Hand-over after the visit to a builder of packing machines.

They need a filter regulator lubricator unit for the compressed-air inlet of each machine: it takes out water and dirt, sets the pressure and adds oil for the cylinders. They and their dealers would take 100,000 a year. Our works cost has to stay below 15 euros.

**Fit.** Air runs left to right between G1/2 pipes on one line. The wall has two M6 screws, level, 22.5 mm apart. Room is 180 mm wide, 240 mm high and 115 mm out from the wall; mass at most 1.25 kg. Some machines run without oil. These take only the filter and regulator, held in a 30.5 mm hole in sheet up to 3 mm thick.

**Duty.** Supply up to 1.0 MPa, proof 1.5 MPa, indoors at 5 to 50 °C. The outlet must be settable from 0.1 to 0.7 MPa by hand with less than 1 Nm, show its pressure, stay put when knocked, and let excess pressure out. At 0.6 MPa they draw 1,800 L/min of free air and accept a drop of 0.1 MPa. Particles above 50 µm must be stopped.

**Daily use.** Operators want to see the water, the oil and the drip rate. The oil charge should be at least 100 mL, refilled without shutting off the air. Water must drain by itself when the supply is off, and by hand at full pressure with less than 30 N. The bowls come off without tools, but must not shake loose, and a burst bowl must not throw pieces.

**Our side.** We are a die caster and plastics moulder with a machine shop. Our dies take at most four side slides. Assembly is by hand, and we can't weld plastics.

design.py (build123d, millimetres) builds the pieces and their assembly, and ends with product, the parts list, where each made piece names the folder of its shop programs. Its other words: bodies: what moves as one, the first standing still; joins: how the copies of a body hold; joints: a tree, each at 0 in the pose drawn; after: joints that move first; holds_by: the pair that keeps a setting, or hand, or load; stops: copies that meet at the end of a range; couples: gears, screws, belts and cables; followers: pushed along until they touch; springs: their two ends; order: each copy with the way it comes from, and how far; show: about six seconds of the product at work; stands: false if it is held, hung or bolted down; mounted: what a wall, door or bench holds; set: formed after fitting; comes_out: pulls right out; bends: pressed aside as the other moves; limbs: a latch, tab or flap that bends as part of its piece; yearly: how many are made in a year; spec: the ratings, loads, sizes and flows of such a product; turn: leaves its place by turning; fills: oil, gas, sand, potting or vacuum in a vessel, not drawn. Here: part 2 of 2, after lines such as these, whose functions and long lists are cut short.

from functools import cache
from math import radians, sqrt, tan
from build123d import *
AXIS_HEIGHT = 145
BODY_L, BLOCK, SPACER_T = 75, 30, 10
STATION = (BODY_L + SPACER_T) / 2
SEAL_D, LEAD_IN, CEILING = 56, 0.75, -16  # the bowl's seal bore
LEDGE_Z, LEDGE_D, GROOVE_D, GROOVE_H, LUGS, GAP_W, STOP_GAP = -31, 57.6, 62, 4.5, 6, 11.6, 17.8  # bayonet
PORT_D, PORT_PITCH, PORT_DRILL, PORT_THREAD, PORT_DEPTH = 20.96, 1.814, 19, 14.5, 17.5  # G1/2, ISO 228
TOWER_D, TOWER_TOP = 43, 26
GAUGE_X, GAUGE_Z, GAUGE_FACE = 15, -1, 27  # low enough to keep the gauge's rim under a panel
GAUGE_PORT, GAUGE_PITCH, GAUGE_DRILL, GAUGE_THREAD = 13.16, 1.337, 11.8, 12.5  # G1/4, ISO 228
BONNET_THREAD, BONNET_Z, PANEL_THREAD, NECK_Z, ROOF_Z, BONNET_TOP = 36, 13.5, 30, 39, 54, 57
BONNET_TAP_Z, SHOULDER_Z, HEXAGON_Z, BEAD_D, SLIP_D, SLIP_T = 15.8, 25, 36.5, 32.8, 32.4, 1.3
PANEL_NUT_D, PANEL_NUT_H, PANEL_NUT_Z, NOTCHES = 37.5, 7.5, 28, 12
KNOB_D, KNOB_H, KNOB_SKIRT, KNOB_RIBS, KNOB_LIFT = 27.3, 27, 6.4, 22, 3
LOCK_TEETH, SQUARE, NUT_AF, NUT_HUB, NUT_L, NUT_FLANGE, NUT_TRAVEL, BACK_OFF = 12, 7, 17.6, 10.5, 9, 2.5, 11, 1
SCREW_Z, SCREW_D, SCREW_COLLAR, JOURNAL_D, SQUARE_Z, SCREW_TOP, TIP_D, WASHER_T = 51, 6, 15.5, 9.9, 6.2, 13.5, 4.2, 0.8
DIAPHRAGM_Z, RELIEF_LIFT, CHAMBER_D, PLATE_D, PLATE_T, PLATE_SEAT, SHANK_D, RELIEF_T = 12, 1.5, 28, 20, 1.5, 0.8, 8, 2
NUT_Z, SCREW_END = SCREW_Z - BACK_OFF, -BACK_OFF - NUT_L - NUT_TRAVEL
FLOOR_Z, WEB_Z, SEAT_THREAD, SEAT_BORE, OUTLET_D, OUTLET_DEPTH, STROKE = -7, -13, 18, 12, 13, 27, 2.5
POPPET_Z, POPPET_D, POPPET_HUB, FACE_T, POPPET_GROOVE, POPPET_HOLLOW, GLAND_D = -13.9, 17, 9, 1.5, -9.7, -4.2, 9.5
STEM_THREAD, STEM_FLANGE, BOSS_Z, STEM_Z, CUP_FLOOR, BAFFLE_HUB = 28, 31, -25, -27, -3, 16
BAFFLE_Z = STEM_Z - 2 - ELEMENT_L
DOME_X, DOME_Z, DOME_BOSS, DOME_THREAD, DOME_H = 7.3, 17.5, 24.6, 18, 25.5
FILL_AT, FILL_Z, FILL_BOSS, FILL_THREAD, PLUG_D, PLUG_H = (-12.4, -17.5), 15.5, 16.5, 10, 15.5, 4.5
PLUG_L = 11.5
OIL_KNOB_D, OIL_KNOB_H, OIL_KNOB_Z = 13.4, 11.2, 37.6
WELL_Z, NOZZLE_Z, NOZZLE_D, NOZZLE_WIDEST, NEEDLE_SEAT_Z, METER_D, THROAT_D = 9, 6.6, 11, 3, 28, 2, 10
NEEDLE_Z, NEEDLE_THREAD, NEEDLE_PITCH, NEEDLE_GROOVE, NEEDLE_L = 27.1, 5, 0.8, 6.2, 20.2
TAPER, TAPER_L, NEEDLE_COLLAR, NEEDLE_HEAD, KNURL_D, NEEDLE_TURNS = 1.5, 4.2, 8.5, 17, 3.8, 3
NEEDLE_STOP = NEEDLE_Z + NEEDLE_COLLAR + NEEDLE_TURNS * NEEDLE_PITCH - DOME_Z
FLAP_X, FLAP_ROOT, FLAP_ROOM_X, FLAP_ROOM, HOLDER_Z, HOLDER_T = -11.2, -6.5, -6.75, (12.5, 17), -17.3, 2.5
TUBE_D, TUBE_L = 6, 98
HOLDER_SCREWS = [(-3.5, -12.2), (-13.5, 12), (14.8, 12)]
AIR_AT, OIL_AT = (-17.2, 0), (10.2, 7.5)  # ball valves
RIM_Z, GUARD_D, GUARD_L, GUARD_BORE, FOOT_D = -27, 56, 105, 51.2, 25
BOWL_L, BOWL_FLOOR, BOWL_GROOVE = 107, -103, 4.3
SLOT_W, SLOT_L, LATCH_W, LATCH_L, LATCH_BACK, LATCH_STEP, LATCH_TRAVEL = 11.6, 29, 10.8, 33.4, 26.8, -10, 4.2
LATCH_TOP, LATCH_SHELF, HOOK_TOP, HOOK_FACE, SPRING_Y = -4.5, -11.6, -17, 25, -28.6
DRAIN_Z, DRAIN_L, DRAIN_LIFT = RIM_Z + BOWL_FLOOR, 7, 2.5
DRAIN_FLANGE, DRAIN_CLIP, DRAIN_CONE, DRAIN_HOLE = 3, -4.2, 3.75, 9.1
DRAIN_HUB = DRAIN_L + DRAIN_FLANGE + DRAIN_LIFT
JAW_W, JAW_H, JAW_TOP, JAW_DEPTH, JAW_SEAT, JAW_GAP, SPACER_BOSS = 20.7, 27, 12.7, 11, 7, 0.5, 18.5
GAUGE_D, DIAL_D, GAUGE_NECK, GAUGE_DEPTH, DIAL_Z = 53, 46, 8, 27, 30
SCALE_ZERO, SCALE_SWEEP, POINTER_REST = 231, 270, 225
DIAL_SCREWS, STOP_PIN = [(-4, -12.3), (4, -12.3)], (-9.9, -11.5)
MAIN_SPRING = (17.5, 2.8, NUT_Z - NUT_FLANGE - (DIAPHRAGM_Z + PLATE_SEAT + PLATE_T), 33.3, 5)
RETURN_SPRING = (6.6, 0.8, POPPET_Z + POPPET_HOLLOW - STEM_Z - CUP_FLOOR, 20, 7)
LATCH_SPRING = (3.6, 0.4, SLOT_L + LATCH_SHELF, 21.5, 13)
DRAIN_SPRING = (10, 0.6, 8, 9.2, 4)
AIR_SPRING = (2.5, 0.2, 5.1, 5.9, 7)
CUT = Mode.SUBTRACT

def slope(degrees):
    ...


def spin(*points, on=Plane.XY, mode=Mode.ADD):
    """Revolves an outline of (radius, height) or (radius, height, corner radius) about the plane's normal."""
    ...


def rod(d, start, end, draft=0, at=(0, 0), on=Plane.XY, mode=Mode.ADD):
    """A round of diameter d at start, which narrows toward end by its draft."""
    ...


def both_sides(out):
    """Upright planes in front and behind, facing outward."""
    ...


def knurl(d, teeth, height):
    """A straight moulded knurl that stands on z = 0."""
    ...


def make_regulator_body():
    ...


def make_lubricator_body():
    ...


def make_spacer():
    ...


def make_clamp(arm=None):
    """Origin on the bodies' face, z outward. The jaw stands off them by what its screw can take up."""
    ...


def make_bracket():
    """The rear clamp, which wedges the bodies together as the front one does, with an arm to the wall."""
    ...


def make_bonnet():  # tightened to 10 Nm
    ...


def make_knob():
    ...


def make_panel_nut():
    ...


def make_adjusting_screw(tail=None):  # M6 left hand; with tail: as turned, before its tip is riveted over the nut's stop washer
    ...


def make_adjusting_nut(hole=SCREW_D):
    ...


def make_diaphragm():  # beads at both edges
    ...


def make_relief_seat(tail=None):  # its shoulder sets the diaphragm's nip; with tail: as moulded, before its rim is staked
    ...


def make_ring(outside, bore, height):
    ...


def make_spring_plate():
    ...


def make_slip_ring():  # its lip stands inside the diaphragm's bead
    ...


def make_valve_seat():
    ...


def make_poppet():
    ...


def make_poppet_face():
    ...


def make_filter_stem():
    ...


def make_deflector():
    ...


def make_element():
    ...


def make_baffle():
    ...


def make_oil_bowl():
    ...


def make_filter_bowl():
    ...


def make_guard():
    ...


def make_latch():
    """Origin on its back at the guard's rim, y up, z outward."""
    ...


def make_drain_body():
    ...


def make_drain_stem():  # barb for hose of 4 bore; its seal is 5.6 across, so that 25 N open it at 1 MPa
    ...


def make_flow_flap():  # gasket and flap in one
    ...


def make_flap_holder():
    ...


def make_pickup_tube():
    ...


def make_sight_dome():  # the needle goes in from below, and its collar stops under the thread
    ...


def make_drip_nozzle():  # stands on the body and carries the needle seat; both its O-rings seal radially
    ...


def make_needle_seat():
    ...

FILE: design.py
def make_needle():  # the slender taper meters over four turns, and the cone behind it shuts off
    root, collar = METER_D / 2 - 0.01, 2.95
    tip = root - TAPER_L * slope(TAPER)
    lead = 0.4  # leads the knurl into the knob
    with BuildPart() as needle:
        spin((0, 0), (tip - 0.3, 0), (tip, 0.3), (root, TAPER_L), (root + 0.5, TAPER_L + 0.5), (root + 0.5, NEEDLE_GROOVE - 0.8), (collar, NEEDLE_GROOVE - 0.8), (collar, NEEDLE_GROOVE),
             (2.25, NEEDLE_GROOVE), (2.25, NEEDLE_GROOVE + 1.3), (collar, NEEDLE_GROOVE + 1.3), (collar, NEEDLE_COLLAR), (1.95, NEEDLE_COLLAR), (1.95, NEEDLE_COLLAR + 1.2),
             (NEEDLE_THREAD / 2, NEEDLE_COLLAR + 1.2), (NEEDLE_THREAD / 2, NEEDLE_HEAD - 0.6), (KNURL_D / 2, NEEDLE_HEAD), (KNURL_D / 2, NEEDLE_L - lead),
             (KNURL_D / 2 - lead * slope(30), NEEDLE_L), (0, NEEDLE_L))
    return needle.part


def make_oil_knob():
    socket = NEEDLE_Z + NEEDLE_L - OIL_KNOB_Z
    with BuildPart() as knob:
        add(Pos(0, 0, 1) * Solid.make_loft([f.outer_wire() for f in knurl(OIL_KNOB_D, 48, OIL_KNOB_H - 1)]))
        spin((0, 0), (6.2, 0), (6.4, 1), (0, 1))
        spin((5.8, OIL_KNOB_H + 0.4), (7.2, OIL_KNOB_H + 0.4), (7.2, OIL_KNOB_H - 1), mode=CUT)
        spin((0, 0), (5.45, 0), (5.3, socket), (3.4, socket), (3.35, 6.8), (KNURL_D / 2 - 0.04, 6.8), (KNURL_D / 2 - 0.04, socket), (0, socket), mode=CUT)
    return knob.part


def make_fill_plug():
    with BuildPart() as plug:
        add(Solid.make_loft([f.outer_wire() for f in knurl(PLUG_D, 60, PLUG_H)]))
        spin((7, PLUG_H + 0.4), (8.2, PLUG_H + 0.4), (8.2, PLUG_H - 0.8), mode=CUT)
        spin((0, 0), (FILL_THREAD / 2, 0), (FILL_THREAD / 2, 0.6 - PLUG_L), (FILL_THREAD / 2 - 0.6, -PLUG_L), (0, -PLUG_L))
        rod(4.6, -PLUG_L, 1.5, 1, mode=CUT)  # coring
        with BuildSketch(*both_sides(3.4)):  # two grooves vent the bowl while six turns still hold
            with Locations((0, -3.5)):
                Rectangle(2, PLUG_L, align=(Align.CENTER, Align.MAX))
        extrude(amount=2, taper=-3, mode=CUT)
        rod(11.5, PLUG_H, PLUG_H - 1.2, 30, mode=CUT)
    return plug.part


# ---------------------------------------------------------------- bought

def make_gauge_stem():  # G1/4
    with BuildPart() as stem:
        Box(14, 14, GAUGE_NECK, align=(Align.CENTER, Align.CENTER, Align.MIN))
        rod(GAUGE_PORT, 0, -10)
        rod(2.5, -10, 2, mode=CUT)
    return stem.part


def make_gauge_case():
    r, front = GAUGE_D / 2, GAUGE_NECK + GAUGE_DEPTH
    with BuildPart() as case:
        spin((0, GAUGE_NECK), (r - 0.7, GAUGE_NECK, 2), (r - 0.7, front - 12), (r, front - 12), (r, front - 1.5, 0.8), (DIAL_D / 2, front), (DIAL_D / 2, DIAL_Z - 0.5), (0, DIAL_Z - 0.5))
    return case.part


def make_gauge_dial():
    with BuildPart() as dial:
        with BuildSketch():
            Circle(DIAL_D / 2)
            for radius, way, sweep in ((16.6, 1, SCALE_SWEEP), (15.5, -1, SCALE_SWEEP * 0.981)):  # MPa outside, kgf/cm2 inside
                for ticks, long, wide in ((50, 1.3, 0.25), (10, 2, 0.35)):
                    with PolarLocations(radius + way * long / 2, ticks, SCALE_ZERO - sweep, sweep):
                        Rectangle(long, wide, mode=CUT)
        extrude(amount=-0.5)
    return dial.part


def make_gauge_pointer():
    with BuildPart() as pointer:
        with BuildSketch():
            Circle(2.75)
            Polygon((-10.3, -1.45), (0, -1), (19, -0.12), (19, 0.12), (0, 1), (-10.3, 1.45), align=None)
            Circle(0.8, mode=CUT)
        extrude(amount=0.4)
    return pointer.part


def make_stud(d, height):
    with BuildPart() as stud:
        spin((0, 0), (d / 2, 0), (d / 2, height, min(d / 2, height) * 0.7), (0, height))
    return stud.part


def make_screw(d, length, head, height, key):
    with BuildPart() as screw:
        spin((0, -length), (d / 2 - 0.12 * d, -length), (d / 2, 0.12 * d - length), (d / 2, 0), (head / 2, 0), (head / 2, height, 0.1 * d), (0, height))
        with BuildSketch(Plane.XY.offset(height)):
            RegularPolygon(key / 2, 6, major_radius=False)
        extrude(amount=-0.55 * height, mode=CUT)
    return screw.part


def make_rear_plug():  # DIN 906 R1/4
    with BuildPart() as plug:
        rod(GAUGE_PORT, 0, -10)
        with BuildSketch():
            RegularPolygon(3.5, 6, major_radius=False)
        extrude(amount=-5, mode=CUT)
    return plug.part


def make_e_clip():  # DIN 6799 4
    with BuildPart() as clip:
        add(make_ring(9, 4, 0.7))
        Box(3.3, 9, 2, align=(Align.CENTER, Align.MIN, Align.CENTER), mode=CUT)
    return clip.part


def make_circlip():  # DIN 471 10 x 1
    inner, lug, width, gap, across = 4.8, 3.3, 1.8, 2.4, 2.7
    with BuildPart() as clip:
        with BuildSketch() as flat:
            with Locations((0, 0.2 * width)):
                Circle(inner + 0.8 * width)
            with Locations((-across, -0.6 * inner), (across, -0.6 * inner)):
                Rectangle(3, inner + lug, align=(Align.CENTER, Align.MAX))
            Circle(inner + lug, mode=Mode.INTERSECT)
            Circle(inner, mode=CUT)
            Rectangle(gap, inner + 2 * lug, align=(Align.CENTER, Align.MAX), mode=CUT)
            fillet(flat.vertices(), 0.15 * width)
            with Locations([(x, -sqrt((inner + lug - 1.5) ** 2 - across**2)) for x in (-across, across)]):
                Circle(0.75, mode=CUT)
        extrude(amount=1)
    return clip.part


def make_o_ring(bore, cord):
    return Part() + Solid.make_torus((bore + cord) / 2, cord / 2)


def make_spring(outside, wire, fitted, *_):
    return make_ring(outside, outside - 2 * wire, fitted)


if __name__ == "__main__":
    middle = Pos(0, 0, AXIS_HEIGHT)
    left, right = middle * Pos(-STATION, 0, 0), middle * Pos(STATION, 0, 0)
    up = lambda z, at=(0, 0): Pos(*at, z)
    front, rear = Rot(90, 0, 0), Rot(0, 0, 180) * Rot(90, 0, 0)
    dome, holder = right * Pos(DOME_X, 0, 0), right * up(HOLDER_Z)
    gauge = left * Pos(GAUGE_X, -GAUGE_FACE, GAUGE_Z) * front
    jaws = [middle * side * up(BLOCK / 2) for side in (front, rear)]
    guard, latch, latch_spring = make_guard(), make_latch(), make_spring(*LATCH_SPRING)
    assembly = Compound(children=[
        left * make_regulator_body(),  # Regulator body-1
        right * make_lubricator_body(),  # Lubricator body-1
        middle * Plane.YZ.location * make_spacer(),  # Spacer-1
        *[middle * Plane.YZ.location * up(way * (SPACER_T / 2 - 0.75)) * make_o_ring(22, 2) for way in (-1, 1)],  # Spacer O-ring
        jaws[0] * make_clamp(),  # Clamp-1
        jaws[1] * make_bracket(),  # Bracket-1
        *[jaw * up(JAW_SEAT) * make_screw(4, 10, 7, 4, 3) for jaw in jaws],  # Clamp screw
        left * up(BONNET_Z) * Rot(0, 0, 90) * make_bonnet(),  # Bonnet-1
        left * up(NECK_Z) * make_knob(),  # Knob-1
        left * up(PANEL_NUT_Z) * make_panel_nut(),  # Panel nut-1
        left * up(SCREW_Z) * make_adjusting_screw(),  # Adjusting screw-1
        left * up(NUT_Z) * make_adjusting_nut(),  # Adjusting nut-1
        left * up(ROOF_Z - 1) * make_ring(16, 10, 1),  # Thrust washer-1
        left * up(SCREW_Z + SCREW_END - WASHER_T) * make_ring(9, 4.3, WASHER_T),  # Stop washer-1
        left * up(DIAPHRAGM_Z + PLATE_SEAT + PLATE_T) * make_spring(*MAIN_SPRING),  # Main spring-1
        left * up(DIAPHRAGM_Z) * make_diaphragm(),  # Diaphragm-1
        left * up(DIAPHRAGM_Z + PLATE_SEAT) * make_spring_plate(),  # Spring plate-1
        left * up(DIAPHRAGM_Z) * make_relief_seat(),  # Relief seat-1
        left * up(BONNET_Z) * make_slip_ring(),  # Slip ring-1
        left * up(FLOOR_Z) * Rot(0, 0, 90) * make_valve_seat(),  # Valve seat-1
        left * up(FLOOR_Z - 0.6) * make_o_ring(18, 1.5),  # Seat O-ring-1
        left * up(POPPET_Z) * make_poppet(),  # Poppet-1
        left * up(POPPET_Z) * make_poppet_face(),  # Poppet face-1
        left * up(POPPET_Z + POPPET_GROOVE + 1) * make_o_ring(9.5, 1.5),  # Poppet O-ring-1
        left * up(STEM_Z + CUP_FLOOR) * make_spring(*RETURN_SPRING),  # Return spring-1
        left * up(STEM_Z) * make_filter_stem(),  # Filter stem-1
        left * up(STEM_Z) * make_deflector(),  # Deflector-1
        left * up(BAFFLE_Z) * make_element(),  # Filter element-1
        left * up(BAFFLE_Z) * make_baffle(),  # Baffle-1
        left * up(RIM_Z) * make_filter_bowl(),  # Filter bowl-1
        right * up(RIM_Z) * make_oil_bowl(),  # Oil bowl-1
        *[side * up(RIM_Z + BOWL_GROOVE + 1.35) * make_o_ring(52, 2) for side in (left, right)],  # Bowl O-ring
        *[side * up(RIM_Z) * guard for side in (left, right)],  # Guard
        *[side * up(RIM_Z, (0, -LATCH_BACK)) * front * latch for side in (left, right)],  # Latch
        *[side * up(RIM_Z - SLOT_L, (0, SPRING_Y)) * latch_spring for side in (left, right)],  # Latch spring
        left * up(DRAIN_Z) * make_drain_body(),  # Drain body-1
        left * up(DRAIN_Z - 1.4) * make_o_ring(10, 1.5),  # Drain O-ring-1
        left * up(DRAIN_Z + DRAIN_CLIP - 1) * Rot(0, 0, 180) * make_circlip(),  # Circlip-1
        left * up(DRAIN_Z - DRAIN_L) * make_drain_stem(),  # Drain stem-1
        left * up(DRAIN_Z - DRAIN_L + DRAIN_HUB - 0.75) * make_o_ring(3, 1.5),  # Drain valve O-ring-1
        left * up(DRAIN_Z + DRAIN_FLANGE) * make_spring(*DRAIN_SPRING),  # Drain spring-1
        left * up(DRAIN_Z - DRAIN_L - 0.7) * make_e_clip(),  # E-clip-1
        holder * make_flow_flap(),  # Flow flap-1
        holder * make_flap_holder(),  # Flap holder-1
        *[holder * up(-HOLDER_T, at) * Rot(180, 0, 0) * make_screw(3, 10, 5.5, 3, 2.5) for at in HOLDER_SCREWS],  # Holder screw
        right * up(CEILING - 2, AIR_AT) * Sphere(2),  # Air ball-1
        holder * up(-7.5, AIR_AT) * make_spring(*AIR_SPRING),  # Air valve spring-1
        holder * up(-4.5 + 1.5 * sqrt(2), OIL_AT) * Sphere(1.5),  # Oil ball-1
        holder * up(-5 - TUBE_L, OIL_AT) * make_pickup_tube(),  # Pickup tube-1
        dome * up(DOME_Z) * make_sight_dome(),  # Sight dome-1
        dome * up(DOME_Z - 0.4) * make_o_ring(18, 1),  # Dome O-ring-1
        dome * up(NOZZLE_Z) * make_drip_nozzle(),  # Drip nozzle-1
        dome * up(NOZZLE_Z + 0.75) * make_o_ring(9, 1),  # Nozzle O-ring-1
        dome * up(NEEDLE_SEAT_Z) * make_needle_seat(),  # Needle seat-1
        dome * up(NEEDLE_SEAT_Z - 0.7) * make_o_ring(3.5, 1),  # Needle seat O-ring-1
        dome * up(NEEDLE_Z) * make_needle(),  # Needle-1
        dome * up(NEEDLE_Z + NEEDLE_GROOVE + 0.65) * make_o_ring(4.5, 1),  # Needle O-ring-1
        dome * up(OIL_KNOB_Z) * make_oil_knob(),  # Oil knob-1
        right * up(FILL_Z, FILL_AT) * make_fill_plug(),  # Fill plug-1
        right * up(FILL_Z - 0.6, FILL_AT) * make_o_ring(10, 1.5),  # Plug O-ring-1
        left * Pos(GAUGE_X, GAUGE_FACE, GAUGE_Z) * rear * make_rear_plug(),  # Rear plug-1
        gauge * make_gauge_stem(),  # Gauge stem-1
        gauge * make_gauge_case(),  # Gauge case-1
        gauge * up(DIAL_Z) * make_gauge_dial(),  # Gauge dial-1
        *[gauge * up(DIAL_Z, at) * make_stud(3.4, 1) for at in DIAL_SCREWS],  # Gauge dial screw
        gauge * up(DIAL_Z, STOP_PIN) * make_stud(1.6, 2),  # Gauge stop pin-1
        gauge * up(DIAL_Z) * make_stud(1.6, 2.4),  # Gauge arbor-1
        gauge * up(DIAL_Z + 1.2) * Rot(0, 0, POINTER_REST) * make_gauge_pointer(),  # Gauge pointer-1
        gauge * up(DIAL_Z + 3) * Cylinder(DIAL_D / 2, 1, align=(Align.CENTER, Align.CENTER, Align.MIN)),  # Gauge window-1
    ])


def at(x, z, y=0):
    return [x, y, AXIS_HEIGHT + z]


def made(name, material, finish, **more):
    return {name: {"folder": name.lower().replace(" ", "_"), "material": material, "finish": finish, **more}}


def thread(male, d, pitch, start, end, **more):
    """From one point to another, or from one height to another on the piece's axis."""
    start, end = ([0, 0, p] if isinstance(p, (int, float)) else list(p) for p in (start, end))
    return {"male": male, "d": d, "pitch": pitch, "from": start, "to": end, **more}


def o_ring(size):
    return {"bought": f"ORING {size}", "material": "rubber NBR", "finish": "black rubber"}


def steps(*copies, way, travel):
    return [{"put": [copy], "from": way, "travel": travel} for copy in copies]


UP, DOWN, FRONT, BACK = [0, 0, 1], [0, 0, -1], [0, -1, 0], [0, 1, 0]
ALLOY, BLACK, RED, ACETAL = "aluminium A380", "#1c1c1e paint", "#f0233c plastic", "acetal (POM)"
GAUGE = {"bought": "dual-scale Bourdon gauge 53, 0 to 1 MPa, G1/4 at the back"}
PORTS = [thread(False, PORT_D, PORT_PITCH, (way * BODY_L / 2, 0, 0), (way * (BODY_L / 2 - PORT_THREAD), 0, 0)) for way in (-1, 1)]
BOWLS = (("filter", "Regulator", -STATION, 1), ("oil", "Lubricator", STATION, 2))
TWIST = 180 / LUGS

product = {
    "name": "Filter-regulator and lubricator unit, G1/2",
    "yearly": 100000,
    "pieces": {
        **made("Regulator body", ALLOY, BLACK, threads=[
            *PORTS, thread(False, BONNET_THREAD, 1.5, TOWER_TOP, BONNET_TAP_Z), thread(False, SEAT_THREAD, 1, FLOOR_Z - 1.2, WEB_Z), thread(False, STEM_THREAD, 1.5, BOSS_Z, WEB_Z - 2.5),
            *[thread(False, GAUGE_PORT, GAUGE_PITCH, (GAUGE_X, way * GAUGE_FACE, GAUGE_Z), (GAUGE_X, way * (GAUGE_FACE - GAUGE_THREAD), GAUGE_Z)) for way in (-1, 1)]]),
        **made("Lubricator body", ALLOY, BLACK, threads=[
            *PORTS, thread(False, DOME_THREAD, 1, (DOME_X, 0, DOME_Z - 0.8), (DOME_X, 0, WELL_Z + 1.5)), thread(False, FILL_THREAD, 1, (*FILL_AT, FILL_Z - 1.2), (*FILL_AT, FILL_Z - PLUG_L - 2))]),
        **made("Spacer", ALLOY, BLACK),
        **made("Clamp", ALLOY, BLACK),
        **made("Bracket", ALLOY, BLACK),
        **made("Bonnet", "PA6-GF30", "#1c1c1e plastic", threads=[
            thread(True, BONNET_THREAD, 1.5, 4.5, SHOULDER_Z - BONNET_Z), thread(True, PANEL_THREAD, 1.5, TOWER_TOP - BONNET_Z, NECK_Z - 2.5 - BONNET_Z)]),
        **made("Knob", "PA6", "#262628 plastic"),
        **made("Panel nut", ACETAL, RED, threads=[thread(False, PANEL_THREAD, 1.5, 0, PANEL_NUT_H)]),
        **made("Adjusting screw", "cold-heading steel C10C", "zinc steel", set=True, threads=[thread(True, SCREW_D, 1, SCREW_END, -1, left=True)]),
        **made("Adjusting nut", "sintered steel", "blackened steel", threads=[thread(False, SCREW_D, 1, -NUT_L, -1.5, left=True)]),
        **made("Main spring", "spring steel", "blackened steel"),
        **made("Diaphragm", "rubber NBR", "black rubber"),
        **made("Spring plate", "steel DC01", "zinc steel"),
        **made("Relief seat", ACETAL, "white plastic", set=True),
        **made("Slip ring", ACETAL, "white plastic"),
        **made("Valve seat", ACETAL, "white plastic", threads=[thread(True, SEAT_THREAD, 1, WEB_Z - FLOOR_Z + 0.5, -1.2)]),
        **made("Poppet", "brass C360", "brass"),
        **made("Poppet face", "rubber NBR", "black rubber"),
        **made("Return spring", "stainless steel 304", "stainless steel"),
        **made("Filter stem", ACETAL, "black plastic", threads=[thread(True, STEM_THREAD, 1.5, 2, 7.7), thread(True, 8, 1.25, -30, BAFFLE_HUB - 29)]),
        **made("Deflector", ACETAL, "black plastic"),
        **made("Baffle", ACETAL, "black plastic", threads=[thread(False, 8, 1.25, -6, BAFFLE_HUB - 6)]),
        **made("Filter bowl", "PC", "clear"),
        **made("Oil bowl", "PC", "clear"),
        **made("Guard", "PA6-GF30", "#d4d4cc plastic"),
        **made("Latch", ACETAL, RED),
        **made("Latch spring", "stainless steel 304", "stainless steel"),
        **made("Drain body", "brass C360", "nickel"),
        **made("Drain stem", "brass C360", "nickel"),
        **made("Drain spring", "stainless steel 304", "stainless steel"),
        **made("Flow flap", "rubber PU", "#d8b060 rubber"),
        **made("Flap holder", ACETAL, "white plastic"),
        **made("Air valve spring", "stainless steel 304", "stainless steel"),
        **made("Pickup tube", "TPU", "clear", tube=6),
        **made("Sight dome", "PC", "clear", threads=[thread(True, DOME_THREAD, 1, -5, -0.8), thread(False, NEEDLE_THREAD, NEEDLE_PITCH, NEEDLE_STOP, DOME_H)]),
        **made("Drip nozzle", "PC", "clear"),
        **made("Needle seat", "brass C360", "brass"),
        **made("Needle", "brass C360", "brass", threads=[thread(True, NEEDLE_THREAD, NEEDLE_PITCH, NEEDLE_COLLAR + 1.2, NEEDLE_HEAD - 0.6)]),
        **made("Oil knob", ACETAL, "#262628 plastic"),
        **made("Fill plug", "PA6-GF30", "#262628 plastic", threads=[thread(True, FILL_THREAD, 1, 0.6 - PLUG_L, -1.2)]),
        "Clamp screw": {"bought": "ISO4762 M4x10", "finish": "blackened steel"},  # 1.2 Nm, with thread locker
        "Holder screw": {"bought": "ISO4762 M3x10", "material": "stainless steel 304", "finish": "stainless steel"},  # 0.2 Nm
        "Filter element": {"bought": "filter tube 30 x 24 x 22, loose-sintered bronze, 40 micron", "material": "sintered bronze", "finish": "bronze", "grams": 29},
        "Thrust washer": {"bought": "shim ring 10 x 16 x 1, steel, DIN 988", "material": "spring steel", "finish": "steel", "grams": 1},
        "Stop washer": {"bought": "ISO7089 M4", "finish": "zinc steel"},
        "E-clip": {"bought": "DIN6799 4", "material": "stainless steel 420", "finish": "stainless steel"},
        "Circlip": {"bought": "shaft circlip DIN 471 10 x 1, groove 9.6 x 1.1", "material": "stainless steel 420", "finish": "stainless steel", "grams": 0.4},
        "Air ball": {"bought": "BALL 4", "material": "stainless steel 304", "finish": "stainless steel"},
        "Oil ball": {"bought": "BALL 3", "material": "stainless steel 304", "finish": "stainless steel"},
        "Rear plug": {"bought": "taper screw plug DIN906 R1/4, steel, hexagon socket 7", "material": "mild steel S235", "finish": "zinc steel", "grams": 8,
                      "threads": [thread(True, GAUGE_PORT, GAUGE_PITCH, 0, -10)]},
        # All O-rings and the adjusting thread are fitted with mineral grease
        "Spacer O-ring": o_ring("22x2"), "Seat O-ring": o_ring("18x1.5"), "Poppet O-ring": o_ring("9.5x1.5"), "Bowl O-ring": o_ring("52x2"),
        "Drain O-ring": o_ring("10x1.5"), "Drain valve O-ring": o_ring("3x1.5"), "Dome O-ring": o_ring("18x1"), "Nozzle O-ring": o_ring("9x1"),
        "Needle seat O-ring": o_ring("3.5x1"), "Needle O-ring": o_ring("4.5x1"), "Plug O-ring": o_ring("10x1.5"),
        "Gauge stem": {**GAUGE, "material": "brass", "finish": "brass", "grams": 32, "threads": [thread(True, GAUGE_PORT, GAUGE_PITCH, 0, -10)]},
        "Gauge case": {**GAUGE, "material": "mild steel S235", "finish": BLACK, "grams": 55},
        "Gauge dial": {**GAUGE, "material": "aluminium", "finish": "white paint", "grams": 2.4},
        "Gauge dial screw": {**GAUGE, "material": "brass", "finish": "nickel"},
        "Gauge stop pin": {**GAUGE, "material": "brass", "finish": "nickel"},
        "Gauge arbor": {**GAUGE, "material": "brass", "finish": "brass"},
        "Gauge pointer": {**GAUGE, "material": "aluminium", "finish": "black paint", "grams": 0.2},
        "Gauge window": {**GAUGE, "material": "acrylic", "finish": "clear", "grams": 2},
    },
    "bodies": {
        "frame": ["Regulator body-1"],
        "screw": ["Adjusting screw-1", "Stop washer-1"],
        "knob": ["Knob-1"],
        "nut": ["Adjusting nut-1"],
        "panel nut": ["Panel nut-1"],
        "diaphragm": ["Relief seat-1", "Spring plate-1"],
        "poppet": ["Poppet-1", "Poppet face-1", "Poppet O-ring-1"],
        "pointer": ["Gauge pointer-1"],
        "filter bowl": ["Filter bowl-1", "Guard-1", "Latch spring-1", "Drain body-1", "Drain O-ring-1", "Circlip-1", "Drain spring-1"],
        "oil bowl": ["Oil bowl-1", "Guard-2", "Latch spring-2"],
        **{f"{name} seal": [f"Bowl O-ring-{k}"] for name, body, x, k in BOWLS},  # the bowl twists in its ring, and takes it along when pulled
        **{f"{name} latch": [f"Latch-{k}"] for name, body, x, k in BOWLS},
        "drain": ["Drain stem-1", "Drain valve O-ring-1", "E-clip-1"],
        "needle": ["Needle-1", "Needle O-ring-1", "Oil knob-1"],
        "fill plug": ["Fill plug-1", "Plug O-ring-1"],
        "oil ball": ["Oil ball-1"],
        "air ball": ["Air ball-1"],
    },
    "joins": [
        ["Relief seat-1", "Spring plate-1", "stake"],
        ["Adjusting screw-1", "Stop washer-1", "stake"],
        ["Poppet face-1", "Poppet-1", "overmould"],
        ["Needle-1", "Oil knob-1", "press"],  # on a knurl
        ["Pickup tube-1", "Flap holder-1", "press"],  # over a barb
        ["E-clip-1", "Drain stem-1", "snap"],
        ["Circlip-1", "Drain body-1", "snap"],
        *[[f"{name.title()} bowl-1", f"Guard-{k}", "snap"] for name, body, x, k in BOWLS],
    ],
    "joints": [
        {"name": "set", "type": "hinge", "on": "frame", "moves": "screw", "at": at(-STATION, SCREW_Z), "axis": UP, "range": [-360 * NUT_TRAVEL, 360 * BACK_OFF], "after": {"pull": KNOB_LIFT}},
        {"name": "pull", "type": "slide", "on": "screw", "moves": "knob", "at": at(-STATION, NECK_Z), "axis": UP, "range": [0, KNOB_LIFT], "holds_by": ["Knob-1", "Bonnet-1"]},
        {"name": "nut", "type": "slide", "on": "frame", "moves": "nut", "at": at(-STATION, NUT_Z), "axis": UP, "range": [-NUT_TRAVEL, BACK_OFF]},
        {"name": "panel nut", "type": "screw", "on": "frame", "moves": "panel nut", "at": at(-STATION, PANEL_NUT_Z), "axis": UP, "pitch": 1.5, "range": [-240 * (PANEL_NUT_Z - TOWER_TOP), 2340], "comes_out": True},
        {"name": "diaphragm", "type": "slide", "on": "frame", "moves": "diaphragm", "at": at(-STATION, DIAPHRAGM_Z), "axis": UP, "range": [-STROKE, RELIEF_LIFT], "holds_by": "load",
         "after": {"pull": KNOB_LIFT, "set": -360 * 3}},  # it sinks at any setting that is above the outlet pressure
        {"name": "poppet", "type": "slide", "on": "frame", "moves": "poppet", "at": at(-STATION, POPPET_Z), "axis": UP, "range": [-STROKE, 0]},
        {"name": "pointer", "type": "hinge", "on": "frame", "moves": "pointer", "at": at(GAUGE_X - STATION, GAUGE_Z, -GAUGE_FACE - DIAL_Z), "axis": BACK, "range": [0, 264], "holds_by": "load"},
        # In use the guard's lugs carry the bowl, in recesses 1 mm below the place drawn; once unlocked, its O-ring holds it for the first 4 mm and then the hand
        *[joint for name, body, x, k in BOWLS for joint in (
            {"name": f"{name} bowl", "type": "slide", "on": "frame", "moves": f"{name} seal", "at": at(x, RIM_Z), "axis": DOWN, "range": [0, BOWL_L], "comes_out": True,
             "holds_by": [f"Bowl O-ring-{k}", f"{body} body-1"], "after": {f"{name} latch": LATCH_TRAVEL, f"{name} twist": TWIST}},
            {"name": f"{name} twist", "type": "hinge", "on": f"{name} seal", "moves": f"{name} bowl", "at": at(x, RIM_Z), "axis": DOWN, "range": [0, TWIST],
             "holds_by": [f"Latch-{k}", f"{body} body-1"], "after": {f"{name} latch": LATCH_TRAVEL}},
            {"name": f"{name} latch", "type": "slide", "on": f"{name} bowl", "moves": f"{name} latch", "at": at(x, RIM_Z, -GUARD_D / 2), "axis": DOWN, "range": [0, LATCH_TRAVEL]})],
        {"name": "drain", "type": "slide", "on": "filter bowl", "moves": "drain", "at": at(-STATION, DRAIN_Z), "axis": DOWN, "range": [0, DRAIN_LIFT]},
        {"name": "needle", "type": "screw", "on": "frame", "moves": "needle", "at": at(STATION + DOME_X, NEEDLE_Z), "axis": UP, "pitch": NEEDLE_PITCH, "range": [-360, 360 * NEEDLE_TURNS],
         "holds_by": ["Needle O-ring-1", "Sight dome-1"]},
        {"name": "fill plug", "type": "screw", "on": "frame", "moves": "fill plug", "at": at(STATION + FILL_AT[0], FILL_Z, FILL_AT[1]), "axis": UP, "pitch": 1, "range": [0, 360 * PLUG_L], "comes_out": True},
        {"name": "oil check", "type": "slide", "on": "frame", "moves": "oil ball", "at": at(STATION + OIL_AT[0], HOLDER_Z, OIL_AT[1]), "axis": UP, "range": [0, 2.2], "holds_by": "load"},
        {"name": "air valve", "type": "slide", "on": "frame", "moves": "air ball", "at": at(STATION + AIR_AT[0], HOLDER_Z), "axis": DOWN, "range": [0, 2], "holds_by": "load"},
    ],
    "stops": [
        {"joint": "pull", "at": 0, "between": ["Knob-1", "Bonnet-1"]},
        {"joint": "pull", "at": KNOB_LIFT, "between": ["Knob-1", "Bonnet-1"]},
        {"joint": "nut", "at": BACK_OFF, "between": ["Adjusting nut-1", "Adjusting screw-1"]},
        {"joint": "nut", "at": -NUT_TRAVEL, "between": ["Adjusting nut-1", "Stop washer-1"]},
        {"joint": "diaphragm", "at": -STROKE, "between": ["Relief seat-1", "Valve seat-1"]},
        {"joint": "diaphragm", "at": RELIEF_LIFT, "between": ["Spring plate-1", "Bonnet-1"]},
        {"joint": "poppet", "at": 0, "between": ["Poppet face-1", "Valve seat-1"]},
        {"joint": "drain", "at": 0, "between": ["E-clip-1", "Drain body-1"]},
        {"joint": "drain", "at": DRAIN_LIFT, "between": ["Drain stem-1", "Drain body-1"]},
        {"joint": "needle", "at": -360, "between": ["Needle-1", "Needle seat-1"]},
        {"joint": "needle", "at": 360 * NEEDLE_TURNS, "between": ["Needle-1", "Sight dome-1"]},
        *[{"joint": f"{name} latch", "at": end, "between": [f"Latch-{k}", f"Guard-{k}"]} for name, body, x, k in BOWLS for end in (0, LATCH_TRAVEL)],
        *[{"joint": f"{name} twist", "at": end, "between": [f"Guard-{k}", f"{body} body-1"]} for name, body, x, k in BOWLS for end in (0, TWIST)],
    ],
    "couples": [{"follows": "nut", "drive": "set", "ratio": 1 / 360, "between": ["Adjusting nut-1", "Adjusting screw-1"], "left": True}],
    "followers": [{"joint": "poppet", "between": ["Poppet-1", "Relief seat-1"], "toward": 1}],
    "bends": [["Diaphragm-1", "Spring plate-1"], ["Diaphragm-1", "Relief seat-1"]],
    "limbs": [{"name": "flap", "of": "Flow flap-1", "box": [[FLAP_X - 2, -7, FLAP_ROOT - HOLDER_Z], [FLAP_X + 1, 7, 24]], "at": at(STATION + FLAP_X, FLAP_ROOT), "axis": BACK, "range": [0, 45]}],
    "springs": [
        {"copy": "Main spring-1", "from": ["diaphragm", at(-STATION, DIAPHRAGM_Z + PLATE_SEAT + PLATE_T)], "to": ["nut", at(-STATION, NUT_Z - NUT_FLANGE)]},
        {"copy": "Return spring-1", "from": ["frame", at(-STATION, STEM_Z + CUP_FLOOR)], "to": ["poppet", at(-STATION, POPPET_Z + POPPET_HOLLOW)]},
        {"copy": "Drain spring-1", "from": ["filter bowl", at(-STATION, DRAIN_Z + DRAIN_FLANGE)], "to": ["drain", at(-STATION, DRAIN_Z + DRAIN_FLANGE + DRAIN_SPRING[2])]},
        {"copy": "Air valve spring-1", "from": ["frame", at(STATION + AIR_AT[0], HOLDER_Z - 7.5)], "to": ["air ball", at(STATION + AIR_AT[0], HOLDER_Z - 7.5 + AIR_SPRING[2])]},
        *[{"copy": f"Latch spring-{k}", "from": [f"{name} bowl", at(x, RIM_Z - SLOT_L, SPRING_Y)], "to": [f"{name} latch", at(x, RIM_Z + LATCH_SHELF, SPRING_Y)]}
          for name, body, x, k in BOWLS],
    ],
    "order": [
        {"put": ["Regulator body-1"]},
        *steps("Seat O-ring-1", "Valve seat-1", way=UP, travel=50),
        {"group": "poppet", "steps": [{"put": ["Poppet-1"]}, *steps("Poppet face-1", way=UP, travel=30),
                                      *steps("Poppet O-ring-1", way=DOWN, travel=10)]},
        *steps("@poppet", "Return spring-1", "Deflector-1", "Filter stem-1", "Filter element-1", "Baffle-1", way=DOWN, travel=55),
        {"group": "diaphragm", "steps": [{"put": ["Diaphragm-1"]}, *steps("Spring plate-1", way=UP, travel=10), *steps("Relief seat-1", way=DOWN, travel=10)]},
        {"group": "screw", "steps": [{"put": ["Stop washer-1"]}, *steps("Adjusting nut-1", "Adjusting screw-1", "Thrust washer-1", way=UP, travel=22)]},
        *steps("@diaphragm", "Slip ring-1", "Main spring-1", "@screw", "Bonnet-1", "Panel nut-1", "Knob-1", way=UP, travel=55),
        {"group": "lubricator", "steps": [
            {"put": ["Lubricator body-1"]},
            {"group": "holder", "steps": [{"put": ["Flap holder-1"]}, *steps("Flow flap-1", "Air valve spring-1", "Air ball-1", "Oil ball-1", way=UP, travel=35)]},
            *steps("@holder", "Holder screw-1", "Holder screw-2", "Holder screw-3", "Pickup tube-1", way=DOWN, travel=45),
            {"group": "dome", "steps": [{"put": ["Needle-1"]}, *steps("Needle O-ring-1", "Sight dome-1", "Oil knob-1", way=UP, travel=40)]},
            *steps("Nozzle O-ring-1", "Drip nozzle-1", "Needle seat O-ring-1", "Needle seat-1", "Dome O-ring-1", "@dome", "Plug O-ring-1", "Fill plug-1", way=UP, travel=40)]},
        *steps("Spacer O-ring-1", "Spacer-1", "Spacer O-ring-2", "@lubricator", way=[1, 0, 0], travel=30),
        *steps("Clamp-1", "Clamp screw-1", way=FRONT, travel=30),
        *steps("Bracket-1", "Clamp screw-2", "Rear plug-1", way=BACK, travel=30),

        {"group": "filter bowl", "steps": [
            {"put": ["Filter bowl-1"]},
            {"group": "drain", "steps": [{"put": ["Drain stem-1"]}, *steps("Drain valve O-ring-1", "Drain spring-1", "Drain body-1", "Drain O-ring-1", way=DOWN, travel=25)]},
            *steps("@drain", "Bowl O-ring-1", way=UP, travel=130), *steps("Circlip-1", way=DOWN, travel=15), *steps("E-clip-1", way=FRONT, travel=35)]},
        {"group": "oil bowl", "steps": [{"put": ["Oil bowl-1"]}, *steps("Bowl O-ring-2", way=UP, travel=10)]},
        # The collar's rim holds each latch down while its guard is turned in
        *[step for name, body, x, k in BOWLS for step in (
            {"group": f"{name} guard", "steps": [{"put": [f"Guard-{k}"]}, *steps(f"Latch spring-{k}", f"Latch-{k}", way=FRONT, travel=15), *steps(f"@{name} bowl", way=UP, travel=125)]},
            {"put": [f"@{name} guard"], "from": DOWN, "travel": 120, "turn": {"at": at(x, RIM_Z), "axis": DOWN, "angle": TWIST}})],
        {"put": ["Gauge stem-1", "Gauge case-1", "Gauge dial-1", "Gauge dial screw-1", "Gauge dial screw-2", "Gauge stop pin-1", "Gauge arbor-1", "Gauge pointer-1", "Gauge window-1"],
         "from": FRONT, "travel": 25},
    ],
    "show": [
        {"move": {"pull": KNOB_LIFT}, "seconds": 0.5},
        {"move": {"set": -2520, "diaphragm": -1, "pointer": 144, "drain": DRAIN_LIFT, "flap": 35}, "seconds": 2.5},
        {"move": {"pull": 0}, "seconds": 0.5},
        {"move": {"needle": 720}, "seconds": 1},
        {"move": {"drain": 0}, "seconds": 0.5},
        {"move": {"drain": DRAIN_LIFT}, "seconds": 0.5},
    ],
    "spec": {
        "size": [160, 102, 212],
        "grams": 1060,
        "mates": [["Regulator body-1", "G1/2 port", at(-STATION - BODY_L / 2, 0), [-1, 0, 0]], ["Lubricator body-1", "G1/2 port", at(STATION + BODY_L / 2, 0), [1, 0, 0]],
                  *[["Regulator body-1", "G1/4 port", at(GAUGE_X - STATION, GAUGE_Z, way * GAUGE_FACE), [0, way, 0]] for way in (-1, 1)]],
        "flows": [
            {"of": "air", "bar": 10, "in": at(5 - STATION - BODY_L / 2, 0), "out": at(18 - STATION, BAFFLE_Z + 10), "bore": 8, "open": {"drain": DRAIN_LIFT}},
            {"of": "air", "bar": 10, "in": at(9 - STATION, BAFFLE_Z + 14), "out": at(STATION + BODY_L / 2 - 5, 0), "bore": 8,
             "open": {"diaphragm": -STROKE, "poppet": -STROKE, "flap": 45}, "shut": {"poppet": 0}},
            {"of": "water", "bar": 10, "in": at(-STATION, DRAIN_Z + 15), "out": at(-STATION, DRAIN_Z - DRAIN_L - 6), "open": {"drain": 0}, "shut": {"drain": DRAIN_LIFT}}],
        "loads": [*[{"in": copy, "bar": 10} for copy in ("Regulator body-1", "Lubricator body-1", "Filter bowl-1", "Oil bowl-1", "Sight dome-1")],
                  {"joint": "set", "newton_metres": 0.8}],
        "work": [{"drive": "set", "by": "hand", "out": "nut", "travel": NUT_TRAVEL + BACK_OFF, "newtons": 425}],
    },
    "fills": [{"in": "Oil bowl-1", "of": "mineral oil", "litres": 0.12}],
    "stands": False,
    "mounted": ["Bracket-1"],
}
